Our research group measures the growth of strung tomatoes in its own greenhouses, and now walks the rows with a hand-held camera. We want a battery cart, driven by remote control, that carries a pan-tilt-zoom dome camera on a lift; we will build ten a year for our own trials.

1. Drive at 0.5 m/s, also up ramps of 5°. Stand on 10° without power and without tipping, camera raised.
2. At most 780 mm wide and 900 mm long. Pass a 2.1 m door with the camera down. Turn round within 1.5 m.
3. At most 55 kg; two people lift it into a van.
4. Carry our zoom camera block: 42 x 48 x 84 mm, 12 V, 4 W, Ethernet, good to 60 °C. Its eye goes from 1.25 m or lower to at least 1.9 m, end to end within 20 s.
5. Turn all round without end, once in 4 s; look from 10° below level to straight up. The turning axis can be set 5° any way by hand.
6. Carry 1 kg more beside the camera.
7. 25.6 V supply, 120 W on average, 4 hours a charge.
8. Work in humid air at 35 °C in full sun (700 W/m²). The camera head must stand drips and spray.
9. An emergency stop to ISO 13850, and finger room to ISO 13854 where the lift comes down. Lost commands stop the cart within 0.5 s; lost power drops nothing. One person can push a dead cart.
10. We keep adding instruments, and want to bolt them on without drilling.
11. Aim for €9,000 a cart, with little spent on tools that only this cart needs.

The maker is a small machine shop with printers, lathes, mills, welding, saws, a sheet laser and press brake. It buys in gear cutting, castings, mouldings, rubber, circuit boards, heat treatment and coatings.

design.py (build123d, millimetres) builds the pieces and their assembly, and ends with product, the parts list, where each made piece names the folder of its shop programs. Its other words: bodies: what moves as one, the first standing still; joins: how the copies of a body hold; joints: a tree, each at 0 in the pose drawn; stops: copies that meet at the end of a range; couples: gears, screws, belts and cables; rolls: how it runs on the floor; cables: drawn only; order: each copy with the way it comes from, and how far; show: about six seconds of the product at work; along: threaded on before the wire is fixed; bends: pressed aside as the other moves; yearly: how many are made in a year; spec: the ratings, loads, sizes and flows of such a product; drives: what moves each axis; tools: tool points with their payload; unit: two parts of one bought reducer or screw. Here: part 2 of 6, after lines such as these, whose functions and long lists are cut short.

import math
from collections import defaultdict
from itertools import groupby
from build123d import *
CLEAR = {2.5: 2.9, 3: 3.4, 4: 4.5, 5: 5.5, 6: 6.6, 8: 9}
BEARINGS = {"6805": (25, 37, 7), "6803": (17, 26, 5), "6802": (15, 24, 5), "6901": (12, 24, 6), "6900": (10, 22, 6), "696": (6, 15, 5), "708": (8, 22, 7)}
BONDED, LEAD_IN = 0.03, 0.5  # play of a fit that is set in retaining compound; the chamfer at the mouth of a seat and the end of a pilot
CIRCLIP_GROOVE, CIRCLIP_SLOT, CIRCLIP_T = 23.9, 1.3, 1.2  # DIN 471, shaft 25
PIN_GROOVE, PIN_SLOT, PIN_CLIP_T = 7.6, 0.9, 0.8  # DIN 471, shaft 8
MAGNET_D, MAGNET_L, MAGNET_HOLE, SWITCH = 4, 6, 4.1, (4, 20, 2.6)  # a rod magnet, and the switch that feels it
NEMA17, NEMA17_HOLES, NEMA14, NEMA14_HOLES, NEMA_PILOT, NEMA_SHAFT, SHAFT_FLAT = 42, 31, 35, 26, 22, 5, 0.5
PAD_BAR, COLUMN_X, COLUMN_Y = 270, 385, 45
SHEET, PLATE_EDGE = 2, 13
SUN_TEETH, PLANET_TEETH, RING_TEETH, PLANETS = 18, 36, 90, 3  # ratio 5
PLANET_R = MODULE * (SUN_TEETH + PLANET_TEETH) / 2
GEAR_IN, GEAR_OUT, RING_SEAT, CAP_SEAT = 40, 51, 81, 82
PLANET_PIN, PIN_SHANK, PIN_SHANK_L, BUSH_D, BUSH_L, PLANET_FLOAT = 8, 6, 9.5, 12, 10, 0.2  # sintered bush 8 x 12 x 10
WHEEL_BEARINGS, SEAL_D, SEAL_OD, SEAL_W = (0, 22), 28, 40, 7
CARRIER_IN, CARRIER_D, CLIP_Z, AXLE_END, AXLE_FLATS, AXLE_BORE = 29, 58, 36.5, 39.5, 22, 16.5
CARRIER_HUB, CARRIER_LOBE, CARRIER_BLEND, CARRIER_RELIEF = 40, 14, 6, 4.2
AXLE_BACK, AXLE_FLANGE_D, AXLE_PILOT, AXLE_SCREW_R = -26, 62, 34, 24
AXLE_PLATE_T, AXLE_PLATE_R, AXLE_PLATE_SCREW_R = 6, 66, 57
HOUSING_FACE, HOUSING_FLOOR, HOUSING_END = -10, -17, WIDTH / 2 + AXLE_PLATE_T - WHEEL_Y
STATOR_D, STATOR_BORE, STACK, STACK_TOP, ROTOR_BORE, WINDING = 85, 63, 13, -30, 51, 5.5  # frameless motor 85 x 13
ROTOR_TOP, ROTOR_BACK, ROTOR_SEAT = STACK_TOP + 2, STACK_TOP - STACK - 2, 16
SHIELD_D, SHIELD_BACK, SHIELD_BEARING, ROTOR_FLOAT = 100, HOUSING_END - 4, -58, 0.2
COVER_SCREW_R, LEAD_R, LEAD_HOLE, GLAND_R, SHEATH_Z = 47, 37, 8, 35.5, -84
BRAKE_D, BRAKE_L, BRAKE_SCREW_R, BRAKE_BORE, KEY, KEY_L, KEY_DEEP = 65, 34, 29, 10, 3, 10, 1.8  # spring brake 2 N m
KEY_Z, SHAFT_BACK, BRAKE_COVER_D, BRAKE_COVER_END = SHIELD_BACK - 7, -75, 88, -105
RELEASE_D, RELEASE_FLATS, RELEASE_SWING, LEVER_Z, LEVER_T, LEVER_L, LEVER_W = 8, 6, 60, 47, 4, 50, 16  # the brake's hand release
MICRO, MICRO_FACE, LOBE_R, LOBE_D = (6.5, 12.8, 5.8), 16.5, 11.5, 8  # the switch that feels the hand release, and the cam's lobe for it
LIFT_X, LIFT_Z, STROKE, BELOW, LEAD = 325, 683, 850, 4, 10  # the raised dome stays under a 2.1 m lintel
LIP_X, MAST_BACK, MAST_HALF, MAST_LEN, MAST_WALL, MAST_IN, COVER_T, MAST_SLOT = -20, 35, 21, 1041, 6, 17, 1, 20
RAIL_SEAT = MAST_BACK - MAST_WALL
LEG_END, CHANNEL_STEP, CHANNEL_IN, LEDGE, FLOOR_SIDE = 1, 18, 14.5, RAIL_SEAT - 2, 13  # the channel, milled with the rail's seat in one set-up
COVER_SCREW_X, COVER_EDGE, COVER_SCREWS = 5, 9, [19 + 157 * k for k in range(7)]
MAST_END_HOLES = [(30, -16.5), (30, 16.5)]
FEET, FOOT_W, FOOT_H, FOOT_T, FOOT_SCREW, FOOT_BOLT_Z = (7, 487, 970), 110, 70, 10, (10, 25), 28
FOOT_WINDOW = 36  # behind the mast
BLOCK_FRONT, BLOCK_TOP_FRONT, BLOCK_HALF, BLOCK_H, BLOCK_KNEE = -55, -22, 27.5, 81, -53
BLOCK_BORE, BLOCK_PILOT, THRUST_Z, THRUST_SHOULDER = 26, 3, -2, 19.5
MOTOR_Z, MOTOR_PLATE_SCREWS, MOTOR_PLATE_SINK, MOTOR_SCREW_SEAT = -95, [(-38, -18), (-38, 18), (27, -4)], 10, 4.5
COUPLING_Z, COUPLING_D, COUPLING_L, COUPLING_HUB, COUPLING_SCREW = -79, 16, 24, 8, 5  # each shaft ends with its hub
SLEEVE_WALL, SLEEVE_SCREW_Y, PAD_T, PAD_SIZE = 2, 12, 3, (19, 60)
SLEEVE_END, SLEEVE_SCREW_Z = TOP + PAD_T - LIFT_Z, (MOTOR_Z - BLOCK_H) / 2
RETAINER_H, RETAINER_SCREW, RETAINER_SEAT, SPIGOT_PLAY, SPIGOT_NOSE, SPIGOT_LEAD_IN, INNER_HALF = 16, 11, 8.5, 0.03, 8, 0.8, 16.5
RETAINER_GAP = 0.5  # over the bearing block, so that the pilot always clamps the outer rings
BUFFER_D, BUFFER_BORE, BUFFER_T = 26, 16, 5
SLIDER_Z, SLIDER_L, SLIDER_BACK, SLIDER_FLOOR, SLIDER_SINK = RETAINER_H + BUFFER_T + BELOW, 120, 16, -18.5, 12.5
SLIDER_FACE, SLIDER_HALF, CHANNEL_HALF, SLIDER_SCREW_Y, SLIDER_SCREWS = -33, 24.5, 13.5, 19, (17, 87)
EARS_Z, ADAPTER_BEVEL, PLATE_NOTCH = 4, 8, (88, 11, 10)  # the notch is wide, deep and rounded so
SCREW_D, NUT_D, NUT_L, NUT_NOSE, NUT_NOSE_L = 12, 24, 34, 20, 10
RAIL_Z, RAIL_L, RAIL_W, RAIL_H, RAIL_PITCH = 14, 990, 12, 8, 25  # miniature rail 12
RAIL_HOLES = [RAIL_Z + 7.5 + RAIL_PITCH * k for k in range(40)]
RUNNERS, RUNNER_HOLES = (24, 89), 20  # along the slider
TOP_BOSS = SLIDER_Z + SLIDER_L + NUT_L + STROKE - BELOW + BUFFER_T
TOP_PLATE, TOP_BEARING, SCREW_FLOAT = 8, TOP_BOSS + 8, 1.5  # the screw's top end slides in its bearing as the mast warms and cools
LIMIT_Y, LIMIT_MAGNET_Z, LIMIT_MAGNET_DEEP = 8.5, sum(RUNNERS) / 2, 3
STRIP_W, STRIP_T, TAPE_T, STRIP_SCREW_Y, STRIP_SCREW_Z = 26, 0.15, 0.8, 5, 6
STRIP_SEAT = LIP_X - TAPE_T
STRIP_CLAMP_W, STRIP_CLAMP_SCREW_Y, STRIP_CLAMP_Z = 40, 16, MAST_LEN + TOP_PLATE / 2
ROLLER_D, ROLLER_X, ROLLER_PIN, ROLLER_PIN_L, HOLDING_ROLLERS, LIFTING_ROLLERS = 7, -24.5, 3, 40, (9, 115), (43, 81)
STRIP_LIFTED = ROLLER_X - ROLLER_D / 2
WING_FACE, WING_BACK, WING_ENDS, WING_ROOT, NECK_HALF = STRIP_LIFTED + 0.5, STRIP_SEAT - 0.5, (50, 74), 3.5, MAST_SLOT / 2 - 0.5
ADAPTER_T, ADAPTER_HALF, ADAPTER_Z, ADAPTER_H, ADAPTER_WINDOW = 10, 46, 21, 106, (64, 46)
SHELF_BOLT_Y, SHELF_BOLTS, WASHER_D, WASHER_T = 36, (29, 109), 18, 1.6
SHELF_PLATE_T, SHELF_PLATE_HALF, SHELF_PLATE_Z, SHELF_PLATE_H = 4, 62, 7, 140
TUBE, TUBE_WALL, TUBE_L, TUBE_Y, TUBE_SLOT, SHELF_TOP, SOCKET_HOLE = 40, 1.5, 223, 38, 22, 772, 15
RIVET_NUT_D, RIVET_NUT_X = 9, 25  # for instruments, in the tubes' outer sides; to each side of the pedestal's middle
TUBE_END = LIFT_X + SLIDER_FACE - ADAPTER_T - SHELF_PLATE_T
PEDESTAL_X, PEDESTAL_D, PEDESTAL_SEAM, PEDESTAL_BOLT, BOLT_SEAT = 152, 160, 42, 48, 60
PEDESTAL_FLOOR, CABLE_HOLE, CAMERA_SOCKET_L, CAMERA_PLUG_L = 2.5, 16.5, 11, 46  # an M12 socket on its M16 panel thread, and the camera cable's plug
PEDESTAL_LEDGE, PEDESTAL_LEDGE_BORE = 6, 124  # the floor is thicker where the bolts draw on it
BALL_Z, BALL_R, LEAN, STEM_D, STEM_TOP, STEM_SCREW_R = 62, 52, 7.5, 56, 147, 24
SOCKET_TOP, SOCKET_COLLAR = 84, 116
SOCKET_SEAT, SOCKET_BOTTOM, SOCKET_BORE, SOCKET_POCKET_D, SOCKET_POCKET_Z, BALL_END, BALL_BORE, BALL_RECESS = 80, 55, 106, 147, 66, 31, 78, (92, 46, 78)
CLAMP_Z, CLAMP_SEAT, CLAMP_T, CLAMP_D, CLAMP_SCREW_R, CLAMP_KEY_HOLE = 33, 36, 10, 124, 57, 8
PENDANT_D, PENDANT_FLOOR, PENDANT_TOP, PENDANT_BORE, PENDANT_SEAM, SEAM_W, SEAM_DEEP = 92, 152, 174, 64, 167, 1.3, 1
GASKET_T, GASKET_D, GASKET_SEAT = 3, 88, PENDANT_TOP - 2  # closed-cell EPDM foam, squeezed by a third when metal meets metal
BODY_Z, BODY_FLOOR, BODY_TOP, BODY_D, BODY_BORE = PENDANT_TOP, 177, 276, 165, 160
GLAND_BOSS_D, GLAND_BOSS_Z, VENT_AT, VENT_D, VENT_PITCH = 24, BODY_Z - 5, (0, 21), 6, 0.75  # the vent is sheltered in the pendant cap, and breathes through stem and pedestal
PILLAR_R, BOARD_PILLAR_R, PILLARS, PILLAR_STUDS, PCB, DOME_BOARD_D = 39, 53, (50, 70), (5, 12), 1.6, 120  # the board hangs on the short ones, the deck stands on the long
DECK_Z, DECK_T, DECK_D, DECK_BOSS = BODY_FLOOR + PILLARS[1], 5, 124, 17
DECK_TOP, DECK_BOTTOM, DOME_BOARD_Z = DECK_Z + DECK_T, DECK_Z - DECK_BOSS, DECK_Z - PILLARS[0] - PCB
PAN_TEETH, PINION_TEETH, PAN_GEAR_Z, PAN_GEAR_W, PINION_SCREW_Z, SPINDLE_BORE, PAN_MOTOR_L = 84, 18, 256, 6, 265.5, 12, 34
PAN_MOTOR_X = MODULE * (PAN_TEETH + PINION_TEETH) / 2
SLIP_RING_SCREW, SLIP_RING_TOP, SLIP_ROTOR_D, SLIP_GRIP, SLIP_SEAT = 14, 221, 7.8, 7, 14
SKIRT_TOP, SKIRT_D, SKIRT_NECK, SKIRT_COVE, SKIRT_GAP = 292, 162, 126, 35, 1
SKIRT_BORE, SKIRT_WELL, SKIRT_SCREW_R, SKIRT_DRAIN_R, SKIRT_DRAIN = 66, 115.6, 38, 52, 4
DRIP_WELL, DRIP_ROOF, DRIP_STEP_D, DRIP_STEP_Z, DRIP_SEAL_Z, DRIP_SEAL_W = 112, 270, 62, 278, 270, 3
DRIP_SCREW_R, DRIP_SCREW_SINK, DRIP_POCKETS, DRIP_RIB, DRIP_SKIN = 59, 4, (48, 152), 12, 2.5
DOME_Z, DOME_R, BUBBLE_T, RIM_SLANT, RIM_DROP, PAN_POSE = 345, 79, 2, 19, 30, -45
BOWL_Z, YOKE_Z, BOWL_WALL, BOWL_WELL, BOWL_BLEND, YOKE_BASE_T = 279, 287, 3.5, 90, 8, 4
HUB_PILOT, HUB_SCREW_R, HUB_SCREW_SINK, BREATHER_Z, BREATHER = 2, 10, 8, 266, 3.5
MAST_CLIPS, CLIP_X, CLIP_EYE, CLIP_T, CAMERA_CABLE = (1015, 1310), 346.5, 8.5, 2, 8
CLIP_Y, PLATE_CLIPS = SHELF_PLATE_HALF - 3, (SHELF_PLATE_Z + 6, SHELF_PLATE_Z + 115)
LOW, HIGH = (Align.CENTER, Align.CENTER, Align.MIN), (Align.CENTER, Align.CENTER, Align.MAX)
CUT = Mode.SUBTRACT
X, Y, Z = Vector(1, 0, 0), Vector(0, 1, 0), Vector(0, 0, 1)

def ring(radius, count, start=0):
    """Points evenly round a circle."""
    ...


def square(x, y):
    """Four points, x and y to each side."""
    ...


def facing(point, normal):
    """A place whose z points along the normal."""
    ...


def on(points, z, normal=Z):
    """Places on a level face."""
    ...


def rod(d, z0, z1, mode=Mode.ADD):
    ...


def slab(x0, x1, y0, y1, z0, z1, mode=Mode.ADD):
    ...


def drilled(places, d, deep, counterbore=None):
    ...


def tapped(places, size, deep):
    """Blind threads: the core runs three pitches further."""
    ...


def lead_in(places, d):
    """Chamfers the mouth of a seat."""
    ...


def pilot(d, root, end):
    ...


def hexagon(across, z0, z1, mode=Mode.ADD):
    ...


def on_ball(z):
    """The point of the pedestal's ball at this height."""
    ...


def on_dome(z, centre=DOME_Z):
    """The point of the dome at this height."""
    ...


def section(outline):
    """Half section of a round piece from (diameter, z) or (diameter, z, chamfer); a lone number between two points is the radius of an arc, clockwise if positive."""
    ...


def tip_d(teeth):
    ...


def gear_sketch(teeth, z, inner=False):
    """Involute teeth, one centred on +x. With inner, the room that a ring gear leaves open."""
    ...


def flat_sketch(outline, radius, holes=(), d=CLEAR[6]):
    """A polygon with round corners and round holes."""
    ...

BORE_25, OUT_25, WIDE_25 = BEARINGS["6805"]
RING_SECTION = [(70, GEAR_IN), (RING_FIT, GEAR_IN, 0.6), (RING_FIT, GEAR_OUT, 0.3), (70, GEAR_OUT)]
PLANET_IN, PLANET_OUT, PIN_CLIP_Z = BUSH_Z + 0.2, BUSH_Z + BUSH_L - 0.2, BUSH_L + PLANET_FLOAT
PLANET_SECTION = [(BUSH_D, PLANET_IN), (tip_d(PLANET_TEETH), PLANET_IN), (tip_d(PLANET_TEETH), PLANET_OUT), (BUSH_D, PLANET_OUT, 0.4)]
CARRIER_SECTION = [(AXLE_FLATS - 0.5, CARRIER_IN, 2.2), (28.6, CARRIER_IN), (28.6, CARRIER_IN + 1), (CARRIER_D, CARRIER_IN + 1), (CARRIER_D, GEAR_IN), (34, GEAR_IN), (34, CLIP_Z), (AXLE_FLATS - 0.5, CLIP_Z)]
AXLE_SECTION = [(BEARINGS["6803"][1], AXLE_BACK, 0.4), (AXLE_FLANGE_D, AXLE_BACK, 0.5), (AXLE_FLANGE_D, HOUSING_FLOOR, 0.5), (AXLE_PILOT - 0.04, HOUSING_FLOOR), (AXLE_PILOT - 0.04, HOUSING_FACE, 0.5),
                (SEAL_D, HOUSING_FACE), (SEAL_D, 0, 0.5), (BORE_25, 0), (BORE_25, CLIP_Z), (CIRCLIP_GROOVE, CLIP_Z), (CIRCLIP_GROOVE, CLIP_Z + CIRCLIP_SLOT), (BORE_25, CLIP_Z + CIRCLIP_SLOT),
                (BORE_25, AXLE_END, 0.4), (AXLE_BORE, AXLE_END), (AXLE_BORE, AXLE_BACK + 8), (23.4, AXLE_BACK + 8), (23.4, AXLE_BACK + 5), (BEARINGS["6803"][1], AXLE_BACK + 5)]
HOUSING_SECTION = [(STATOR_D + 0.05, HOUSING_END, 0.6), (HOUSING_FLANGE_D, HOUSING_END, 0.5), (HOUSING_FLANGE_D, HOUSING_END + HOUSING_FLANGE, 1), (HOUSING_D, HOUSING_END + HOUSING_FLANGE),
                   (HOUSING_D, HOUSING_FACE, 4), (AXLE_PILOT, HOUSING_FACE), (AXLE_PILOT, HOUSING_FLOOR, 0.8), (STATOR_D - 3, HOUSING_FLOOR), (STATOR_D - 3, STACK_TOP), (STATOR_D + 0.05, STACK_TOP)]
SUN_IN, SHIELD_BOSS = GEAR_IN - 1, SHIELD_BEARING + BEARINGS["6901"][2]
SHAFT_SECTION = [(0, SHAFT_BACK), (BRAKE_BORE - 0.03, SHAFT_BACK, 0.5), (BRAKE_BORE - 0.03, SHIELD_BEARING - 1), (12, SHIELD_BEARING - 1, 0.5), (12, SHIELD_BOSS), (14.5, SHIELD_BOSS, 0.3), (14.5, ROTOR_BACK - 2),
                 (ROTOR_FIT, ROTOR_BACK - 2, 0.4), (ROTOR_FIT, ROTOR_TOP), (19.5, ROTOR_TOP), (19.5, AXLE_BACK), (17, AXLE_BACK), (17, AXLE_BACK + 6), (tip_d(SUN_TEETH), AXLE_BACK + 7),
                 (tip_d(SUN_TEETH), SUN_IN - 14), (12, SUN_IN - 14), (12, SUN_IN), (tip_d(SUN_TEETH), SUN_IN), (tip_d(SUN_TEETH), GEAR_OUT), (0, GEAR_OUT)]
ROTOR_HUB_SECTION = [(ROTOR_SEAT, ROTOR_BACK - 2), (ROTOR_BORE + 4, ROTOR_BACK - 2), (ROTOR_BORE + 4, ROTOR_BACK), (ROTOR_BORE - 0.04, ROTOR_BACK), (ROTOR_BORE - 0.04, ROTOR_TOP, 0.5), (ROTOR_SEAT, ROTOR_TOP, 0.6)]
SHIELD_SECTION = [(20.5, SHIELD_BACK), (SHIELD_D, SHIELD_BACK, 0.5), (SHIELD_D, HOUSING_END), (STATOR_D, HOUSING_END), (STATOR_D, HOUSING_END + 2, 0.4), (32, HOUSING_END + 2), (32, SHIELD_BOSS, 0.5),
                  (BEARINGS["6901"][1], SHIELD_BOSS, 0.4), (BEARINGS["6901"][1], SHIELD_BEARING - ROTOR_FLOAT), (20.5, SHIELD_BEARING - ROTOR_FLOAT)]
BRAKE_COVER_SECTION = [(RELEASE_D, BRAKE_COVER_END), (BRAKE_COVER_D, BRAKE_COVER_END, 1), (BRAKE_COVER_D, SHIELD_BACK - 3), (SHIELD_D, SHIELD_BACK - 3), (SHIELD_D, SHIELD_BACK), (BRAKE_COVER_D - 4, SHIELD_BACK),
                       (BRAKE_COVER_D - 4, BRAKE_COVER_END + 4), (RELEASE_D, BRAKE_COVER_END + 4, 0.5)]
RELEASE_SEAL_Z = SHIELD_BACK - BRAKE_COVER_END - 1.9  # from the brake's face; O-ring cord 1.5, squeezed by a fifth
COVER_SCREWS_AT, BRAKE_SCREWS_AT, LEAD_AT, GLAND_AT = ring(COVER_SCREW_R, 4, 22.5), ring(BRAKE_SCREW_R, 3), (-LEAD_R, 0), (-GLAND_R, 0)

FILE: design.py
def make_o_ring(bore, cord):
    with BuildPart() as o_ring:
        Torus((bore + cord) / 2, cord / 2)
    return o_ring.part


def make_lip_seal():
    with BuildPart() as seal:
        revolve(section([(31, 0), (SEAL_OD, 0, 0.4), (SEAL_OD, SEAL_W), (37.5, SEAL_W), (36.6, 2), (32.4, 2), (32.4, 6.4), (31, 6.4), (SEAL_D, 5), (30.8, 2)]), Axis.Z)
    return seal.part


def make_ring_gear():
    with BuildPart() as gear:  # no cutter here is fine enough for its gaps, and a broach can't pay for 20 a year: wire-eroded outside
        revolve(section(RING_SECTION), Axis.Z)
        extrude(gear_sketch(RING_TEETH, GEAR_IN, inner=True), amount=GEAR_OUT - GEAR_IN, dir=Z, mode=CUT)
    return gear.part


def make_planet():
    """Hardened steel like the sun, in grease. At the wheel's 15 N m its roots bear 65 MPa, and its flanks 540 on the sun and 250 on the ring."""
    with BuildPart() as gear:
        revolve(section(PLANET_SECTION), Axis.Z)
        extrude(gear_sketch(PLANET_TEETH, PLANET_IN), amount=PLANET_OUT - PLANET_IN, dir=Z, mode=Mode.INTERSECT)
    return gear.part


def make_planet_bush():
    with BuildPart() as bush:
        revolve(section([(PLANET_PIN, 0, 0.4), (BUSH_D, 0, 0.4), (BUSH_D, BUSH_L, 0.4), (PLANET_PIN, BUSH_L, 0.4)]), Axis.Z)
    return bush.part


def pin_section(stock=0):
    """z = 0 at the shoulder that the pin is pressed up to; stock is what grinding takes off the diameters."""
    shank, journal, end = PIN_SHANK + 0.02 + stock, PLANET_PIN - 0.03 + stock, PIN_CLIP_Z + PIN_SLOT + 1.4
    return [(0, -PIN_SHANK_L), (shank, -PIN_SHANK_L, 0.5 + stock / 2), (shank, 0), (journal, 0), (journal, PIN_CLIP_Z), (PIN_GROOVE, PIN_CLIP_Z), (PIN_GROOVE, PIN_CLIP_Z + PIN_SLOT),
            (journal, PIN_CLIP_Z + PIN_SLOT), (journal, end, 0.4 + stock / 2), (0, end)]


def make_planet_pin():
    with BuildPart() as pin:
        revolve(section(pin_section()), Axis.Z)
    return pin.part


def carrier_bore_sketch():
    """Round with two flats, and a relief for the cutter at each of their ends."""
    with BuildSketch(Plane.XY.offset(CARRIER_IN)) as sketch:
        Circle((BORE_25 + BONDED) / 2)
        Rectangle(AXLE_FLATS + BONDED, 2 * BORE_25, mode=Mode.INTERSECT)
        corners = [Vector(corner) for corner in sketch.vertices() if abs(corner.Y) > 1]
        with Locations(*[(math.copysign((AXLE_FLATS + BONDED - CARRIER_RELIEF) / 2, corner.X), corner.Y) for corner in corners]):
            Circle(CARRIER_RELIEF / 2)
    return sketch.sketch


def carrier_sketch():
    """A hub with a lobe for each pin."""
    with BuildSketch(Plane.XY.offset(CARRIER_IN)) as sketch:
        Circle(CARRIER_HUB / 2)
        with PolarLocations(PLANET_R, PLANETS):
            Circle(CARRIER_LOBE / 2)
        fillet(sketch.vertices().filter_by(lambda v: abs(v.Y) > 0.1 and math.hypot(v.X, v.Y) < CARRIER_HUB / 2 + 0.1), CARRIER_BLEND)
    return sketch.sketch


def make_carrier():
    """Steel on the steel axle, its flats set in retaining compound, so that it has no play: at the 18 N m peak the film bears 3 MPa of its 10. A puller takes it off by its lobes."""
    with BuildPart() as carrier:
        revolve(section(CARRIER_SECTION), Axis.Z)
        extrude(carrier_sketch(), amount=GEAR_IN - CARRIER_IN, mode=Mode.INTERSECT)
        extrude(carrier_bore_sketch(), amount=CLIP_Z - CARRIER_IN, mode=CUT)
        drilled(on(ring(PLANET_R, PLANETS), GEAR_IN), PIN_SHANK, GEAR_IN - CARRIER_IN)
    return carrier.part


def make_axle():
    with BuildPart() as axle:
        revolve(section(AXLE_SECTION), Axis.Z)
        for side in (-1, 1):
            slab(side * AXLE_FLATS / 2, side * BORE_25, -BORE_25, BORE_25, CARRIER_IN, AXLE_END, CUT)
        drilled(on(ring(AXLE_SCREW_R, 4, 45), HOUSING_FLOOR), 4, HOUSING_FLOOR - AXLE_BACK)
        drilled(on(ring(AXLE_SCREW_R, 4), HOUSING_FLOOR), 10, HOUSING_FLOOR - AXLE_BACK)  # to lighten it
    return axle.part


def make_motor_housing():
    with BuildPart() as housing:
        revolve(section(HOUSING_SECTION), Axis.Z)
        drilled(on(ring(AXLE_SCREW_R, 4, 45), HOUSING_FACE), CLEAR[4], HOUSING_FACE - HOUSING_FLOOR, (7.5, 4))
        tapped(on(COVER_SCREWS_AT, HOUSING_END, -Z), 3, 10)
        tapped(on(ring(AXLE_PLATE_SCREW_R, 4, 45), HOUSING_END, -Z), 5, 10)
    return housing.part


def make_stator_stack():
    with BuildPart() as stack:
        rod(STATOR_D, STACK_TOP - STACK, STACK_TOP)
        rod(STATOR_BORE, STACK_TOP - STACK, STACK_TOP, CUT)
        with PolarLocations(STATOR_BORE / 2, 18):
            slab(-1.2, 1.2, -0.6, 0.6, STACK_TOP - STACK, STACK_TOP, CUT)  # slot mouths
    return stack.part


def make_stator_windings():
    with BuildPart() as windings:
        for z in (STACK_TOP, STACK_TOP - STACK - WINDING):
            revolve(section([(65.6, z, 1), (80.6, z, 1), (80.6, z + WINDING, 1), (65.6, z + WINDING, 1)]), Axis.Z)
        with PolarLocations(36.5, 18):
            for z in (STACK_TOP + WINDING, STACK_TOP - STACK - WINDING):
                slab(-5, 5, -0.5, 0.5, z - 4, z + 4, CUT)  # between the coils
    return windings.part


def make_hall_board():
    top = STACK_TOP - STACK - WINDING
    with BuildPart() as board:
        rod(77, top - 1.2, top)
        rod(63.8, top - 1.2, top, CUT)
        slab(-40, 0, -40, 40, top - 2, top, CUT)
        with PolarLocations(32.15, 3, -12, 36):
            slab(-0.5, 0.5, -1.4, 1.4, top - 0.8, top + WINDING - 0.2)  # three Hall sensors
    return board.part


def make_magnet_rotor():
    with BuildPart() as rotor:
        rod(STATOR_BORE - 1.2, ROTOR_BACK, ROTOR_TOP)
        rod(ROTOR_BORE, ROTOR_BACK, ROTOR_TOP, CUT)
        with PolarLocations(STATOR_BORE / 2, 20):
            slab(-3, 3, -0.25, 0.25, ROTOR_BACK, ROTOR_TOP, CUT)  # between the magnets
    return rotor.part


def make_rotor_hub():
    with BuildPart() as hub:
        revolve(section(ROTOR_HUB_SECTION), Axis.Z)
        drilled(on(ring((ROTOR_SEAT + ROTOR_BORE) / 4, 6), ROTOR_TOP), 10, ROTOR_TOP - ROTOR_BACK + 2)  # to lighten it
    return hub.part


def make_rotor_shaft():
    with BuildPart() as shaft:
        revolve(section(SHAFT_SECTION), Axis.Z)
        rod(2 * tip_d(SUN_TEETH), SUN_IN, GEAR_OUT, CUT)
        extrude(gear_sketch(SUN_TEETH, SUN_IN), amount=GEAR_OUT - SUN_IN, dir=Z)
        with BuildSketch(Plane((0, BRAKE_BORE / 2 - KEY_DEEP, KEY_Z), Z, Y)):  # keyway for DIN 6885 A 3 x 3 x 10
            SlotOverall(KEY_L, KEY)
        extrude(amount=KEY, mode=CUT)
    return shaft.part


def make_key():
    with BuildPart() as key:
        with BuildSketch():
            SlotOverall(KEY_L, KEY)
        extrude(amount=KEY)
    return key.part


def make_end_shield():
    with BuildPart() as shield:
        revolve(section(SHIELD_SECTION), Axis.Z)
        drilled(on(COVER_SCREWS_AT, SHIELD_BACK, -Z), CLEAR[3], 6)
        drilled(on(BRAKE_SCREWS_AT, SHIELD_BACK, -Z), 3, 6)
        drilled(on([LEAD_AT], SHIELD_BACK, -Z), LEAD_HOLE, 6)
        drilled(on(ring(28, 6, 30), HOUSING_END + 2), 22, 2.5)  # to lighten it
    return shield.part


CAM_T, CAM_PEG, CAM_PEG_R = 3, 4, 14


def make_wheel_brake():
    peg_angle = RELEASE_SWING / 2 + math.degrees(math.asin(CAM_PEG / CAM_PEG_R))
    with BuildPart() as brake:  # coil body and armature; z = 0 on the face that it is screwed to
        revolve(section([(19, 5), (BRAKE_D - 1, 5), (BRAKE_D - 1, 8.2), (BRAKE_D, 8.2), (BRAKE_D, BRAKE_L, 0.6), (19, BRAKE_L)]), Axis.Z)
        with Locations(*BRAKE_SCREWS_AT):
            rod(5.5, 0, 5)
        with Locations(*ring(CAM_PEG_R, 1, peg_angle), *ring(CAM_PEG_R, 1, -peg_angle)):
            rod(CAM_PEG, BRAKE_L, BRAKE_L + CAM_T)  # the release cam's stops
        drilled(on(BRAKE_SCREWS_AT, BRAKE_L), 3.2, BRAKE_L)
    return brake.part


def make_wheel_brake_cam():
    """It draws the armature off the disc, and rests in a notch at each end of its swing. Its ramps lie inside the brake"""
    spindle, groove, top = RELEASE_D - 0.06, RELEASE_D - 2.4, BRAKE_L + CAM_T
    with BuildPart() as cam:
        revolve(section([(0, BRAKE_L - 10), (18.94, BRAKE_L - 10), (18.94, BRAKE_L), (23, BRAKE_L), (23, top), (spindle, top), (spindle, RELEASE_SEAL_Z - 1), (groove, RELEASE_SEAL_Z - 1), (groove, RELEASE_SEAL_Z + 1),
                         (spindle, RELEASE_SEAL_Z + 1), (spindle, LEVER_Z + LEVER_T - 0.5, 0.3), (6, LEVER_Z + LEVER_T - 0.5), (6, LEVER_Z + LEVER_T + 7, 0.5), (0, LEVER_Z + LEVER_T + 7)]), Axis.Z)
        slab(0, CAM_PEG_R + 3, -CAM_PEG / 2, CAM_PEG / 2, BRAKE_L, top)
        with PolarLocations(LOBE_R, 1, 180 + RELEASE_SWING / 2):
            rod(LOBE_D, BRAKE_L + 0.2, top + 2)
        for side in (-1, 1):
            slab(-RELEASE_D, RELEASE_D, side * RELEASE_FLATS / 2, side * RELEASE_D, LEVER_Z, LEVER_Z + LEVER_T, CUT)
    return cam.part


def make_brake_switch():
    """The brake's maker fits it. The cam's lobe holds its plunger 0.8 in, as drawn, only while the lever is home: a quarter of the swing opens it."""
    deep, long, high = MICRO
    back, middle = -MICRO_FACE - deep, BRAKE_L + high / 2
    with BuildPart() as switch:
        slab(back, -MICRO_FACE, -long / 2, long / 2, BRAKE_L, BRAKE_L + high)
        slab(-MICRO_FACE, -LOBE_R - LOBE_D / 2, -0.6, 0.6, middle - 1.5, middle + 1.5)
        for y in (-5, 0, 5):
            slab(back - 3, back, y - 0.3, y + 0.3, middle - 0.5, middle + 0.5)  # solder tags
    return switch.part


def make_release_lever():
    with BuildPart() as lever:
        with BuildSketch():
            with Locations((LEVER_L / 2, 0)):
                SlotCenterToCenter(LEVER_L, LEVER_W)
        extrude(amount=LEVER_T)
        with BuildSketch():
            Circle(RELEASE_D / 2 + 0.1)
            Rectangle(2 * RELEASE_D, RELEASE_FLATS + 0.2, mode=Mode.INTERSECT)
        extrude(amount=LEVER_T, mode=CUT)
    return lever.part


def make_wheel_brake_disc():
    with BuildPart() as disc:
        rod(50.5, 0.05, 4.95)
        rod(18, 0.05, 13)
        rod(BRAKE_BORE, 0, 13, CUT)
        slab(-KEY / 2, KEY / 2, -BRAKE_BORE / 2 - 1.4, 0, 0, 13, CUT)
    return disc.part


def make_brake_cover():
    with BuildPart() as cover:
        revolve(section(BRAKE_COVER_SECTION), Axis.Z)
        drilled(on(COVER_SCREWS_AT, SHIELD_BACK), CLEAR[3], 3)
        drilled(on([GLAND_AT], BRAKE_COVER_END, -Z), 12, 4)  # M12 x 1.5 for the gland
    return cover.part


def make_gland():
    with BuildPart() as gland:
        revolve(section([(7, -8), (12, -8), (12, 5.5), (16.7, 5.5), (16.7, 17), (12, 22), (7, 22)]), Axis.Z)
        hexagon(15, 0, 3.5)
        rod(7, 0, 3.5, CUT)
    return gland.part


# ================================================================ lift

FOOT_HOLES = [(y, z + up) for z in FEET for y, up in square(*FOOT_SCREW)]
RETAINER_SCREWS = square(RETAINER_SCREW, RETAINER_SCREW)
MAST_CLIP_SCREWS = [facing((CLIP_X - CLIP_EYE - LIFT_X, -MAST_HALF, z - LIFT_Z), -Y) for z in MAST_CLIPS]
STRIP_SCREWS = [facing((STRIP_SEAT, s * STRIP_SCREW_Y, STRIP_SCREW_Z), -X) for s in (-1, 1)]
STRIP_CLAMP_SCREWS = [facing((STRIP_SEAT, s * STRIP_CLAMP_SCREW_Y, STRIP_CLAMP_Z), -X) for s in (-1, 1)]
THRUST_BACK = THRUST_Z - 2 * BEARINGS["708"][2]


def mast_sketch():
    """A channel whose legs step down to take the side covers. The rail is pushed against the ledge on the left; the limit switches lie on its right."""
    side = [(MAST_BACK, MAST_HALF), (COVER_EDGE + 1, MAST_HALF), (COVER_EDGE + 1, MAST_HALF - COVER_T), (LEG_END, MAST_HALF - COVER_T), (LEG_END, MAST_IN),
            (CHANNEL_STEP, MAST_IN), (CHANNEL_STEP, CHANNEL_IN), (LEDGE, CHANNEL_IN)]
    floor = [(LEDGE, FLOOR_SIDE), (RAIL_SEAT, FLOOR_SIDE), (RAIL_SEAT, -RAIL_W / 2), (LEDGE, -RAIL_W / 2)]
    with BuildSketch() as sketch:
        Polygon(*side, *floor, *[(x, -y) for x, y in side[::-1]], align=None)
    return sketch.sketch


def make_mast_body():
    with BuildPart() as mast:
        extrude(mast_sketch(), amount=MAST_LEN, dir=Z)
        drilled([facing((MAST_BACK, 0, z), X) for z in RAIL_HOLES], 3, MAST_WALL)
        drilled([facing((MAST_BACK, y, z), X) for y, z in FOOT_HOLES if z > 0], 4, MAST_BACK - LEDGE)
        drilled([facing((MAST_BACK, 0, FEET[0]), X)], 6, MAST_WALL)  # for the sensors' leads
        drilled([facing((COVER_SCREW_X, s * MAST_HALF, z), s * Y) for s in (-1, 1) for z in COVER_SCREWS] + MAST_CLIP_SCREWS, 3, MAST_HALF - MAST_IN)
        tapped(on(MAST_END_HOLES, 0, -Z) + on(MAST_END_HOLES, MAST_LEN), 4, 10)
    return mast.part


def mast_cover_sketch(side):
    """Sheet, bent at its own thickness: its lip reaches under the dust strip."""
    with BuildSketch() as sketch:
        for inset, mode in ((0, Mode.ADD), (COVER_T, CUT)):
            with Locations((LIP_X + inset, MAST_HALF - inset)):
                RectangleRounded(2 * MAST_BACK, 2 * MAST_HALF, 2 * COVER_T - inset, align=(Align.MIN, Align.MAX), mode=mode)
        with Locations((COVER_EDGE, MAST_SLOT / 2)):
            Rectangle(2 * MAST_BACK, MAST_HALF, align=(Align.MAX, Align.MIN), mode=Mode.INTERSECT)
        if side < 0:
            mirror(about=Plane.XZ, mode=Mode.REPLACE)
    return sketch.sketch


def make_mast_cover(side):
    with BuildPart() as cover:
        extrude(mast_cover_sketch(side), amount=MAST_LEN, dir=Z)
        drilled([facing((COVER_SCREW_X, side * MAST_HALF, z), side * Y) for z in COVER_SCREWS], CLEAR[3], COVER_T)
    return cover.part


def make_magnetic_tape():
    with BuildPart() as tape:  # y = 0 is its middle
        slab(STRIP_SEAT, LIP_X, (MAST_SLOT - STRIP_W) / 4, (STRIP_W - MAST_SLOT) / 4, 0, MAST_LEN)
    return tape.part


def make_mast_foot():
    with BuildPart() as foot:  # z = 0 lies on the mast's back, y is upright
        with BuildSketch():
            RectangleRounded(FOOT_W, FOOT_H, 2)
            RectangleRounded(FOOT_WINDOW, FOOT_WINDOW, 4, mode=CUT)
        extrude(amount=FOOT_T)
        drilled(on(square(*FOOT_SCREW), FOOT_T), CLEAR[4], FOOT_T, (7.5, 4))
        drilled(on(square(COLUMN_Y, FOOT_BOLT_Z), FOOT_T), CLEAR[6], FOOT_T)
        drilled(on([(-COLUMN_Y, 0), (COLUMN_Y, 0)], FOOT_T), 4, FOOT_T)
    return foot.part


def block_sketch():
    with BuildSketch(Plane.XZ) as sketch:
        Polygon((BLOCK_FRONT, BLOCK_KNEE), (MAST_BACK, BLOCK_KNEE), (MAST_BACK, 0), (BLOCK_TOP_FRONT, 0), align=None)
    return sketch.sketch


def make_bearing_block():
    with BuildPart() as block:
        extrude(block_sketch(), amount=BLOCK_HALF, both=True)
        drilled(on([(0, 0)], 0), THRUST_SHOULDER, 3 - THRUST_BACK, (BEARINGS["708"][1], -THRUST_BACK))
        drilled(on([(0, 0)], BLOCK_KNEE, -Z), BLOCK_BORE, THRUST_BACK - 3 - BLOCK_KNEE)  # takes the motor plate's pilot, and a socket on the lock nut
        lead_in(on([(0, 0)], 0), BEARINGS["708"][1])
        lead_in(on([(0, 0)], BLOCK_KNEE, -Z), BLOCK_BORE)
        drilled(on(MAST_END_HOLES, BLOCK_KNEE, -Z), CLEAR[4], -BLOCK_KNEE, (7.5, -BLOCK_KNEE - 32))
        tapped(on(RETAINER_SCREWS, 0), 3, 9)
        tapped(on(MOTOR_PLATE_SCREWS, BLOCK_KNEE, -Z), 4, 10)
        tapped([facing((MAST_BACK, y, z), X) for y, z in FOOT_HOLES if z < 0], 4, 8)
    return block.part


def spigot_sketch(z):
    """It fills the mast's channel, and so sets a bearing of the ball screw true to the rail. Its nose carries the dust strip."""
    half, back = MAST_IN - SPIGOT_PLAY, CHANNEL_STEP - SPIGOT_PLAY
    side = [(back, half), (STRIP_SEAT + half - SPIGOT_NOSE, half), (STRIP_SEAT, SPIGOT_NOSE)]
    with BuildSketch(Plane.XY.offset(z)) as sketch:
        Polygon(*side, *[(x, -y) for x, y in side[::-1]], align=None)
    return sketch.sketch


RETAINER_PILOT = BEARINGS["708"][1] - SPIGOT_PLAY


def make_bearing_retainer():
    with BuildPart() as retainer:
        extrude(spigot_sketch(RETAINER_GAP), amount=RETAINER_H - RETAINER_GAP)
        chamfer(retainer.edges().group_by(Axis.Z)[-1], SPIGOT_LEAD_IN)
        pilot(RETAINER_PILOT, RETAINER_GAP, THRUST_Z)
        drilled(on([(0, 0)], THRUST_Z, -Z), SCREW_D + 0.6, RETAINER_H - THRUST_Z, (18, 3))  # a narrow gap round the screw keeps dirt from the bearings
        drilled(on(RETAINER_SCREWS, RETAINER_H), CLEAR[3], RETAINER_H, (6, RETAINER_H - RETAINER_SEAT))
        tapped(STRIP_SCREWS, 3, 7)
    return retainer.part


def make_top_block():
    bore, outside, width = BEARINGS["696"]
    with BuildPart() as block:
        slab(STRIP_SEAT, MAST_BACK, -MAST_HALF, MAST_HALF, MAST_LEN, MAST_LEN + TOP_PLATE)
        extrude(spigot_sketch(TOP_BOSS), amount=MAST_LEN - TOP_BOSS)
        chamfer(block.edges().group_by(Axis.Z)[0], SPIGOT_LEAD_IN)
        seat = TOP_BEARING + width - TOP_BOSS
        drilled(on([(0, 0)], TOP_BOSS, -Z), 12.5, seat + 4, (outside + BONDED, seat))
        lead_in(on([(0, 0)], TOP_BOSS, -Z), outside + BONDED)
        drilled(on(MAST_END_HOLES, MAST_LEN + TOP_PLATE), CLEAR[4], TOP_PLATE)
        tapped(STRIP_CLAMP_SCREWS, 3, 7)
    return block.part


COUPLING_SCREWS_Z = (COUPLING_Z + COUPLING_HUB / 2, COUPLING_Z + COUPLING_L - COUPLING_HUB / 2)
MOTOR_PILOT = BLOCK_BORE - SPIGOT_PLAY


def sleeve_seat_sketch():
    gap = SLEEVE_WALL + 0.3
    with BuildSketch(Plane.XY.offset(MOTOR_Z)) as sketch:
        with Locations((MAST_BACK - SLEEVE_WALL, 0)):
            RectangleRounded(MAST_BACK - BLOCK_FRONT - SLEEVE_WALL - gap, 2 * (BLOCK_HALF - gap), 2, align=(Align.MAX, Align.CENTER))
    return sketch.sketch


def make_motor_plate():
    with BuildPart() as plate:  # one bore centres the motor, and the pilot round it centres the plate in the bearing block
        slab(BLOCK_FRONT, MAST_BACK, -BLOCK_HALF, BLOCK_HALF, -BLOCK_H, BLOCK_KNEE)
        extrude(sleeve_seat_sketch(), amount=-BLOCK_H - MOTOR_Z)
        pilot(MOTOR_PILOT, BLOCK_KNEE, BLOCK_KNEE + BLOCK_PILOT)
        rod(NEMA_PILOT, MOTOR_Z, 0, CUT)  # NEMA 17 pilot and holes
        lead_in(on([(0, 0)], MOTOR_Z, -Z), NEMA_PILOT)
        drilled(on(square(NEMA17_HOLES / 2, NEMA17_HOLES / 2), BLOCK_KNEE), CLEAR[3], BLOCK_KNEE - MOTOR_Z, (6, BLOCK_KNEE - MOTOR_Z - MOTOR_SCREW_SEAT))
        drilled(on(MOTOR_PLATE_SCREWS, MOTOR_Z, -Z), CLEAR[4], BLOCK_KNEE - MOTOR_Z, (7.5, MOTOR_PLATE_SINK))
        drilled(on([(BLOCK_FRONT + 20, 0)], BLOCK_KNEE), 25, BLOCK_KNEE - MOTOR_Z)  # to lighten it
        drilled([facing((MAST_BACK, COUPLING_SCREW, z), X) for z in COUPLING_SCREWS_Z], 5, MAST_BACK)  # for the key of the coupling's screws
        tapped([facing((MAST_BACK - SLEEVE_WALL, s * SLEEVE_SCREW_Y, SLEEVE_SCREW_Z), X) for s in (-1, 1)], 3, 7)
    return plate.part


def sleeve_sketch():
    with BuildSketch(Plane.XY.offset(SLEEVE_END)) as sketch:
        with Locations(((BLOCK_FRONT + MAST_BACK) / 2, 0)):
            RectangleRounded(MAST_BACK - BLOCK_FRONT, 2 * BLOCK_HALF, 0.5)
            Rectangle(MAST_BACK - BLOCK_FRONT - 2 * SLEEVE_WALL, 2 * (BLOCK_HALF - SLEEVE_WALL), mode=CUT)
    return sketch.sketch


def make_motor_sleeve():
    with BuildPart() as sleeve:
        extrude(sleeve_sketch(), amount=-BLOCK_H - SLEEVE_END)
        drilled([facing((MAST_BACK, s * SLEEVE_SCREW_Y, SLEEVE_SCREW_Z), X) for s in (-1, 1)], CLEAR[3], SLEEVE_WALL)
    return sleeve.part


def make_mast_pad():
    with BuildPart() as pad:
        with BuildSketch():
            RectangleRounded(*PAD_SIZE, 2)
        extrude(amount=PAD_T)
    return pad.part


def make_buffer():
    with BuildPart() as buffer:
        rod(BUFFER_D, 0, BUFFER_T)
        rod(BUFFER_BORE, 0, BUFFER_T, CUT)
    return buffer.part

def make_dust_strip():
    """It lies on the covers' magnetic tapes and shuts the slot; only inside the slider do rollers lift it, in bends of radius 42."""
    rise, crest, fall, head = (SLIDER_Z + z for z in sorted(HOLDING_ROLLERS + LIFTING_ROLLERS))
    with BuildPart() as strip:
        with BuildSketch(Plane.XZ):
            with BuildLine():
                for out in (0, STRIP_T):
                    low, high = STRIP_SEAT - out, STRIP_LIFTED - out
                    for z0, z1, way in ((rise, crest, 1), (head, fall, -1)):
                        middle = ((low + high) / 2, (z0 + z1) / 2)
                        TangentArc((low, z0), middle, tangent=(0, way))
                        TangentArc((high, z1), middle, tangent=(0, -way))
                    Line((high, crest), (high, fall))
                for end, bend in ((1, rise), (MAST_LEN + TOP_PLATE - 1, head)):
                    Polyline((STRIP_SEAT, bend), (STRIP_SEAT, end), (STRIP_SEAT - STRIP_T, end), (STRIP_SEAT - STRIP_T, bend))
            make_face()
        extrude(amount=STRIP_W / 2, both=True)
        drilled([place * Pos(0, 0, STRIP_T) for place in STRIP_SCREWS], CLEAR[3], STRIP_T)
    return strip.part


def make_strip_clamp():
    with BuildPart() as clamp:
        extrude(flat_sketch([(x * STRIP_CLAMP_W / 2, y * TOP_PLATE / 2) for x, y in ((-1, -1), (1, -1), (1, 1), (-1, 1))], 1, ring(STRIP_CLAMP_SCREW_Y, 2), CLEAR[3]), amount=SHEET, dir=Z)
    return clamp.part


ROLLER_SECTION = [(d, s * (CHANNEL_HALF - 0.2)) for d, s in ((ROLLER_PIN + 0.1, -1), (ROLLER_D, -1), (ROLLER_D, 1), (ROLLER_PIN + 0.1, 1))]


def make_strip_roller():
    with BuildPart() as roller:
        revolve(section(ROLLER_SECTION), Axis.Z)
    return roller.part


def make_dowel(d, length):
    with BuildPart() as dowel:
        revolve(section([(0, 0), (d, 0, 0.1 * d), (d, length, 0.1 * d), (0, length)]), Axis.Z)
    return dowel.part


SLIDER_HOLES = [(y, z + up) for z in RUNNERS for y, up in square(RUNNER_HOLES / 2, RUNNER_HOLES / 2)]
ADAPTER_SCREWS = [(s * SLIDER_SCREW_Y, z) for s in (-1, 1) for z in SLIDER_SCREWS]
LIMIT_MAGNET = facing((SLIDER_BACK, LIMIT_Y, LIMIT_MAGNET_Z), X)
SHELF_HOLES = [(s * SHELF_BOLT_Y, z) for s in (-1, 1) for z in SHELF_BOLTS]


def roller_rooms():
    """The two openings that the rollers lie in, open to the slider's ends; seen from the front."""
    with BuildSketch(Plane.YZ.offset(WING_FACE)) as sketch:
        for z, align in zip(WING_ENDS, (Align.MAX, Align.MIN)):
            with Locations((0, z)):
                RectangleRounded(2 * CHANNEL_HALF, SLIDER_L / 2, WING_ROOT, align=(Align.CENTER, align))
    return sketch.sketch


def make_slider():
    with BuildPart() as slider:  # its neck runs in the mast's slot; two wings reach out under the lifted dust strip to the ears
        slab(SLIDER_FLOOR, SLIDER_BACK, -INNER_HALF, INNER_HALF, 0, SLIDER_L)
        slab(WING_BACK, SLIDER_FLOOR, -NECK_HALF, NECK_HALF, 0, SLIDER_L)
        slab(SLIDER_FACE, WING_BACK, -SLIDER_HALF, SLIDER_HALF, EARS_Z, SLIDER_L)
        slab(SLIDER_FACE, WING_FACE, -CHANNEL_HALF, CHANNEL_HALF, 0, SLIDER_L, CUT)
        extrude(roller_rooms(), amount=SLIDER_FLOOR - WING_FACE, dir=X, mode=CUT)
        drilled(on([(0, 0)], SLIDER_L), SCREW_D + 2, SLIDER_L, (NUT_NOSE - 1, NUT_NOSE_L + 5))
        drilled(on([(0, 0)], SLIDER_L), NUT_NOSE, NUT_NOSE_L + 2)  # M20 x 1 for the ball nut's nose
        drilled([facing((SLIDER_FLOOR, y, z), -X) for y, z in SLIDER_HOLES], CLEAR[3], SLIDER_BACK - SLIDER_FLOOR, (6, SLIDER_SINK))
        drilled([facing((SLIDER_FACE, y, z), -X) for y, z in ADAPTER_SCREWS], 4, WING_BACK - SLIDER_FACE)
        drilled([facing((ROLLER_X, SLIDER_HALF, z), Y) for z in HOLDING_ROLLERS + LIFTING_ROLLERS], ROLLER_PIN, 2 * SLIDER_HALF)
        drilled([LIMIT_MAGNET], MAGNET_HOLE, LIMIT_MAGNET_DEEP)
    return slider.part


def make_adapter():
    with BuildPart() as adapter:  # z = 0 lies on the slider, y is the height on the mast
        slab(-ADAPTER_HALF, ADAPTER_HALF, ADAPTER_Z, ADAPTER_Z + ADAPTER_H, 0, ADAPTER_T)
        chamfer(adapter.edges().filter_by(Axis.X).sort_by(Axis.Z)[:2].sort_by(Axis.Y)[0], ADAPTER_BEVEL)
        fillet(adapter.edges().filter_by(Axis.Z).group_by(Axis.Y)[-1], 3)
        with BuildSketch():
            with Locations((0, SLIDER_Z + sum(SLIDER_SCREWS) / 2)):
                RectangleRounded(*ADAPTER_WINDOW, 6)
        extrude(amount=ADAPTER_T, mode=CUT)
        drilled(on([(y, SLIDER_Z + z) for y, z in ADAPTER_SCREWS], ADAPTER_T), CLEAR[4], ADAPTER_T, (7.5, 4.5))
        drilled(on(SHELF_HOLES, ADAPTER_T), 6, ADAPTER_T)
    return adapter.part


def make_shelf_plate():
    with BuildPart() as plate:  # z = 0 lies on the adapter, y is the height on the mast
        slab(-SHELF_PLATE_HALF, SHELF_PLATE_HALF, SHELF_PLATE_Z, SHELF_PLATE_Z + SHELF_PLATE_H, 0, SHELF_PLATE_T)
        fillet(plate.edges().filter_by(Axis.Z), 4)
        with BuildSketch():
            with Locations((0, SHELF_PLATE_Z)):
                RectangleRounded(PLATE_NOTCH[0], 2 * PLATE_NOTCH[1], PLATE_NOTCH[2])
        extrude(amount=SHELF_PLATE_T, mode=CUT)
        drilled(on(SHELF_HOLES, SHELF_PLATE_T), CLEAR[6], SHELF_PLATE_T)
        drilled(on([(CLIP_Y - CLIP_EYE, z) for z in PLATE_CLIPS], SHELF_PLATE_T), 3, SHELF_PLATE_T)
    return plate.part


def tube_holes(side):
    return [(PEDESTAL_X + s * PEDESTAL_BOLT - TUBE_END, side * (PEDESTAL_BOLT - TUBE_Y)) for s in (-1, 1)]


def rivet_nuts(side):
    return [facing((PEDESTAL_X + s * RIVET_NUT_X - TUBE_END, side * TUBE / 2, 0), side * Y) for s in (-1, 1)]


def make_shelf_tube(side):
    with BuildPart() as tube:  # a lipped channel, open below; x = 0 at the welded end
        with BuildSketch(Plane.YZ):
            RectangleRounded(TUBE, TUBE, 2 * TUBE_WALL)
            RectangleRounded(TUBE - 2 * TUBE_WALL, TUBE - 2 * TUBE_WALL, TUBE_WALL, mode=CUT)
            Rectangle(TUBE_SLOT, TUBE, align=(Align.CENTER, Align.MAX), mode=CUT)
        extrude(amount=-TUBE_L)
        drilled(on(tube_holes(side), -TUBE / 2, -Z), CLEAR[6], TUBE, (SOCKET_HOLE, 2 * TUBE_WALL))  # the lip is notched for a socket
        drilled(rivet_nuts(side), RIVET_NUT_D, TUBE_WALL)
    return tube.part


def make_rail():
    with BuildPart() as rail:
        slab(RAIL_SEAT - RAIL_H, RAIL_SEAT, -RAIL_W / 2, RAIL_W / 2, RAIL_Z, RAIL_Z + RAIL_L)
        for side in (-1, 1):  # ball tracks
            slab(RAIL_SEAT - 6.5, RAIL_SEAT - 4.5, side * 5, side * 6, RAIL_Z, RAIL_Z + RAIL_L, CUT)
        drilled([facing((RAIL_SEAT - RAIL_H, 0, z), -X) for z in RAIL_HOLES], 3.5, RAIL_H, (6, 4.5))
    return rail.part


def make_runner():
    long = 22.7
    with BuildPart() as runner:
        slab(SLIDER_BACK, RAIL_SEAT - 3, -13.5, 13.5, -long, long)
        slab(RAIL_SEAT - RAIL_H - 0.05, RAIL_SEAT, -RAIL_W / 2 - 0.05, RAIL_W / 2 + 0.05, -long, long, CUT)
        for side in (-1, 1):  # the rows of balls
            slab(RAIL_SEAT - 6.45, RAIL_SEAT - 4.55, side * 5.05, side * 6.1, -long, long)
        drilled([facing((SLIDER_BACK, y, z), -X) for y, z in square(RUNNER_HOLES / 2, RUNNER_HOLES / 2)], 3, 3.5)
    return runner.part


def make_ball_screw():
    end, thread_end, shoulder = COUPLING_Z + COUPLING_L - COUPLING_HUB, THRUST_BACK - 12, TOP_BEARING - SCREW_FLOAT
    with BuildPart() as screw:
        revolve(section([(0, end), (6, end, 0.5), (6, thread_end), (8, thread_end, 0.5), (8, THRUST_Z), (SCREW_D, THRUST_Z), (SCREW_D, shoulder - 2), (8.5, shoulder - 2), (8.5, shoulder), (6, shoulder),
                         (6, TOP_BEARING + 7, 0.5), (0, TOP_BEARING + 7)]), Axis.Z)
        for side in (-1, 1):  # a 10 mm spanner holds it here while the lock nut is tightened
            slab(-SCREW_D, SCREW_D, side * 5, side * SCREW_D, TOP_BOSS - 4, shoulder, CUT)
    return screw.part


def make_ball_nut():
    with BuildPart() as nut:
        revolve(section([(SCREW_D + 0.2, -NUT_NOSE_L), (NUT_NOSE, -NUT_NOSE_L, 0.5), (NUT_NOSE, 0), (NUT_D, 0), (NUT_D, NUT_L, 0.8), (SCREW_D + 0.2, NUT_L)]), Axis.Z)
        for side in (-1, 1):  # spanner flats
            slab(-12, 12, side * 11, side * 13, NUT_L - 12, NUT_L - 2, CUT)
    return nut.part


def make_lock_nut():
    with BuildPart() as nut:  # ISO 10511 M8 x 1; it bears on the inner ring alone
        hexagon(13, 0, 6.8)
        revolve(section([(8, 0), (15.1, 0, 1.2), (15.1, 6.8, 1.1), (8, 6.8)]), Axis.Z, mode=Mode.INTERSECT)
        revolve(section([(8, 6.8), (12.2, 6.8), (12.2, 9.2, 0.9), (8, 9.2)]), Axis.Z)
    return nut.part


def make_coupling():
    with BuildPart() as coupling:
        rod(COUPLING_D, 0, COUPLING_L)
        rod(NEMA_SHAFT, 0, COUPLING_L / 2, CUT)
        rod(6, COUPLING_L / 2, COUPLING_L, CUT)
        for z in (9, 11.7, 14.4):  # the flexing cuts
            revolve(section([(11, z), (17, z), (17, z + 0.6), (11, z + 0.6)]), Axis.Z, mode=CUT)
        drilled([facing((COUPLING_D / 2, COUPLING_SCREW, z), X) for z in (COUPLING_HUB / 2, COUPLING_L - COUPLING_HUB / 2)], 4, 4)  # the heads of the clamp screws
    return coupling.part


def make_stepper(side, length, holes, size, deep=4.5, boss=(NEMA_PILOT, 2), shaft=NEMA_SHAFT):
    """A NEMA motor: the flange's face is z = 0."""
    with BuildPart() as motor:
        Box(side, side, length, align=HIGH)
        chamfer(motor.edges().filter_by(Axis.Z), min(side / 10, (side - holes - size) / 2 + 0.4))
        pilot(boss[0] - SPIGOT_PLAY, 0, boss[1])
        rod(shaft + 0.2, -length, boss[1], CUT)
        drilled(on(square(holes / 2, holes / 2), 0), size, deep)
    return motor.part


def make_stepper_shaft(back, out, d=NEMA_SHAFT):
    with BuildPart() as shaft:
        revolve(section([(0, -back), (d, -back), (d, out, 0.3), (0, out)]), Axis.Z)
        slab(d / 2 - SHAFT_FLAT, d, -d, d, max(out - 15, 2.5), out, CUT)
    return shaft.part


def make_encoder(d, height, shaft=NEMA_SHAFT):
    with BuildPart() as encoder:  # it hangs under z = 0
        revolve(section([(0, -height), (d, -height, 1), (d, 0), (shaft + 0.2, 0), (shaft + 0.2, 2 - height), (0, 2 - height)]), Axis.Z)
    return encoder.part


def make_lift_brake():
    with BuildPart() as brake:  # it hangs under z = 0
        revolve(section([(11.5, -25), (46, -25, 0.5), (46, -6.6), (45, -6.6), (45, -4), (11.5, -4)]), Axis.Z)
        with PolarLocations(20, 3, 45):
            rod(5, -4, 0)
    return brake.part


def make_lift_brake_disc():
    with BuildPart() as disc:
        rod(33, -3.95, -0.05)
        rod(10.5, -8, -0.05)
        rod(NEMA_SHAFT, -8, 0, CUT)
    return disc.part


def make_magnetic_switch():
    with BuildPart() as switch:  # z = 0 is the glued face; it feels at its middle
        Box(*SWITCH, align=LOW)
    return switch.part


# ================================================================ pedestal and dome camera

PEDESTAL_BOLTS, PILLARS_AT, BOARD_PILLARS_AT = square(PEDESTAL_BOLT, PEDESTAL_BOLT), ring(PILLAR_R, 4, 45), ring(BOARD_PILLAR_R, 4, 45)
CLAMP_SCREWS, STEM_SCREWS, DRIP_SCREWS = ring(CLAMP_SCREW_R, 2), ring(STEM_SCREW_R, 3), ring(DRIP_SCREW_R, 3, 60)
PAN_MOTOR_SCREWS, HUB_SCREWS = [(PAN_MOTOR_X + x, y) for x, y in square(NEMA14_HOLES / 2, NEMA14_HOLES / 2)], ring(HUB_SCREW_R, 4, 45)
SLIP_RING_SCREWS = [(0, -SLIP_RING_SCREW), (0, SLIP_RING_SCREW)]
BASE_SECTION = [(CABLE_HOLE, 0, 0.5), (PEDESTAL_D, 0, 1), (PEDESTAL_D - 2, PEDESTAL_SEAM, 0.6), (153, PEDESTAL_SEAM), (153, PEDESTAL_LEDGE),
                (PEDESTAL_LEDGE_BORE, PEDESTAL_LEDGE), (PEDESTAL_LEDGE_BORE, PEDESTAL_FLOOR), (CABLE_HOLE, PEDESTAL_FLOOR, 0.5)]
# The socket holds the ball 20 to 25 degrees above its equator, the ring 21 to 30 below: beyond the 17 degrees of dry friction, so the ball is free once the screws are slack.
SOCKET_SECTION = [(148, PEDESTAL_SEAM - 3), (152.6, PEDESTAL_SEAM - 3, 0.5), (152.6, PEDESTAL_SEAM), (PEDESTAL_D - 2, PEDESTAL_SEAM, 0.6), (156, 66), (150, 70), (SOCKET_COLLAR, 77), (SOCKET_COLLAR - 2, 80),
                  (98, SOCKET_TOP), on_ball(SOCKET_TOP), BALL_R, on_ball(SOCKET_SEAT), (SOCKET_BORE, SOCKET_SEAT - 6), (SOCKET_BORE, SOCKET_BOTTOM, 0.5), (148, SOCKET_BOTTOM)]
CLAMP_SECTION = [(on_ball(CLAMP_SEAT)[0], CLAMP_Z, 0.5), (CLAMP_D, CLAMP_Z, 0.5), (CLAMP_D, CLAMP_Z + CLAMP_T, 0.5), on_ball(CLAMP_Z + CLAMP_T), BALL_R, on_ball(CLAMP_SEAT)]
BALL_NECK = BALL_Z + math.sqrt(BALL_R**2 - STEM_D**2 / 4)
BALL_SECTION = [(BALL_BORE, BALL_END), on_ball(BALL_END), -BALL_R, (STEM_D, BALL_NECK), (STEM_D, STEM_TOP, 0.5), (40, STEM_TOP), (40, 103), (BALL_BORE, 90),
                (BALL_BORE, BALL_RECESS[2]), (BALL_RECESS[0], BALL_RECESS[2]), BALL_RECESS[:2], (BALL_BORE, BALL_RECESS[1])]
SEAM_D = PENDANT_D - 2 * SEAM_DEEP
PENDANT_SECTION = [(36, STEM_TOP), (STEM_D + 0.2, STEM_TOP), (STEM_D + 0.2, STEM_TOP - 3), (PENDANT_D, STEM_TOP - 3, 3), (PENDANT_D, PENDANT_SEAM), (SEAM_D, PENDANT_SEAM),
                   (SEAM_D, PENDANT_SEAM + SEAM_W), (PENDANT_D, PENDANT_SEAM + SEAM_W), (PENDANT_D, PENDANT_TOP, 0.3),
                   (GASKET_D + 0.6, PENDANT_TOP), (GASKET_D + 0.6, GASKET_SEAT), (PENDANT_BORE, GASKET_SEAT), (PENDANT_BORE, PENDANT_FLOOR), (36, PENDANT_FLOOR)]
BODY_SECTION = [(12, GLAND_BOSS_Z), (GLAND_BOSS_D, GLAND_BOSS_Z, 0.5), (GLAND_BOSS_D, BODY_Z), (94, BODY_Z), (102, 178), (132, 188), (134, 193), (150, 194), (156, 200), (BODY_D, BODY_TOP), (BODY_BORE, BODY_TOP, 0.8),
                (BODY_BORE, DRIP_SEAL_Z - 2), (151.5, 201), (147, 196.5), (130, 195.5), (128, 190), (99, 180), (92, BODY_FLOOR), (12, BODY_FLOOR)]  # M12 x 1.5 for the gland
DECK_SECTION = [(OUT_25, DECK_BOTTOM, 0.4), (43, DECK_BOTTOM, 0.5), (43, DECK_Z), (DECK_D, DECK_Z, 0.5), (DECK_D, DECK_TOP, 0.5), (OUT_25, DECK_TOP, 0.4), (OUT_25, DECK_TOP - WIDE_25),
                (33.5, DECK_TOP - WIDE_25), (33.5, DECK_BOTTOM + WIDE_25), (OUT_25, DECK_BOTTOM + WIDE_25)]
SPINDLE_END, PAN_GEAR_TOP = DECK_BOTTOM - 4, PAN_GEAR_Z + PAN_GEAR_W
HUB_Z = PAN_GEAR_TOP - HUB_PILOT
SPINDLE_SECTION = [(SLIP_SEAT, SPINDLE_END, 0.6), (BORE_25, SPINDLE_END, 0.5), (BORE_25, DECK_BOTTOM - CIRCLIP_SLOT), (CIRCLIP_GROOVE, DECK_BOTTOM - CIRCLIP_SLOT), (CIRCLIP_GROOVE, DECK_BOTTOM), (BORE_25, DECK_BOTTOM),
                   (BORE_25, DECK_TOP), (28.6, DECK_TOP), (28.6, PAN_GEAR_Z), (tip_d(PAN_TEETH), PAN_GEAR_Z), (tip_d(PAN_TEETH), PAN_GEAR_TOP), (SEAL_D, PAN_GEAR_TOP, 0.4), (SEAL_D, HUB_Z), (SPINDLE_BORE, HUB_Z),
                   (SPINDLE_BORE, SPINDLE_END + SLIP_GRIP), (SLIP_SEAT, SPINDLE_END + SLIP_GRIP)]
HUB_SECTION = [(BOWL_WELL, YOKE_Z), (SPINDLE_BORE, YOKE_Z, 0.4), (SPINDLE_BORE, HUB_Z), (SEAL_D - 0.04, HUB_Z, 0.6), (SEAL_D - 0.04, PAN_GEAR_TOP + 0.5), (SEAL_D, PAN_GEAR_TOP + 1), (SEAL_D, BOWL_Z)]
BOWL_SECTION = [*HUB_SECTION, on_dome(BOWL_Z), -DOME_R, on_dome(DOME_Z), (2 * DOME_R, DOME_Z + 10), (132, DOME_Z + 10), (132, DOME_Z - 10), (BOWL_WELL, YOKE_Z + 2)]  # as turned, before its rim is milled on the slant
SKIRT_FOOT = BODY_TOP + SKIRT_GAP
SKIRT_SECTION = [(SKIRT_BORE, SKIRT_FOOT), (SKIRT_D, SKIRT_FOOT), (SKIRT_D, SKIRT_FOOT + 1.5), SKIRT_COVE, (SKIRT_NECK, SKIRT_TOP), (SKIRT_WELL, SKIRT_TOP, 1), (SKIRT_WELL, BOWL_Z), (SKIRT_BORE, BOWL_Z)]
SKIRT_SCREWS = ring(SKIRT_SCREW_R, 3, 60)
PINION_IN, PINION_OUT, PINION_TOP = PAN_GEAR_Z - 1, PAN_GEAR_TOP + 0.5, PINION_SCREW_Z + 3.5
PINION_SECTION = [(NEMA_SHAFT, PINION_IN), (tip_d(PINION_TEETH), PINION_IN), (tip_d(PINION_TEETH), PINION_OUT), (12, PINION_OUT), (12, PINION_TOP, 0.3), (NEMA_SHAFT, PINION_TOP)]
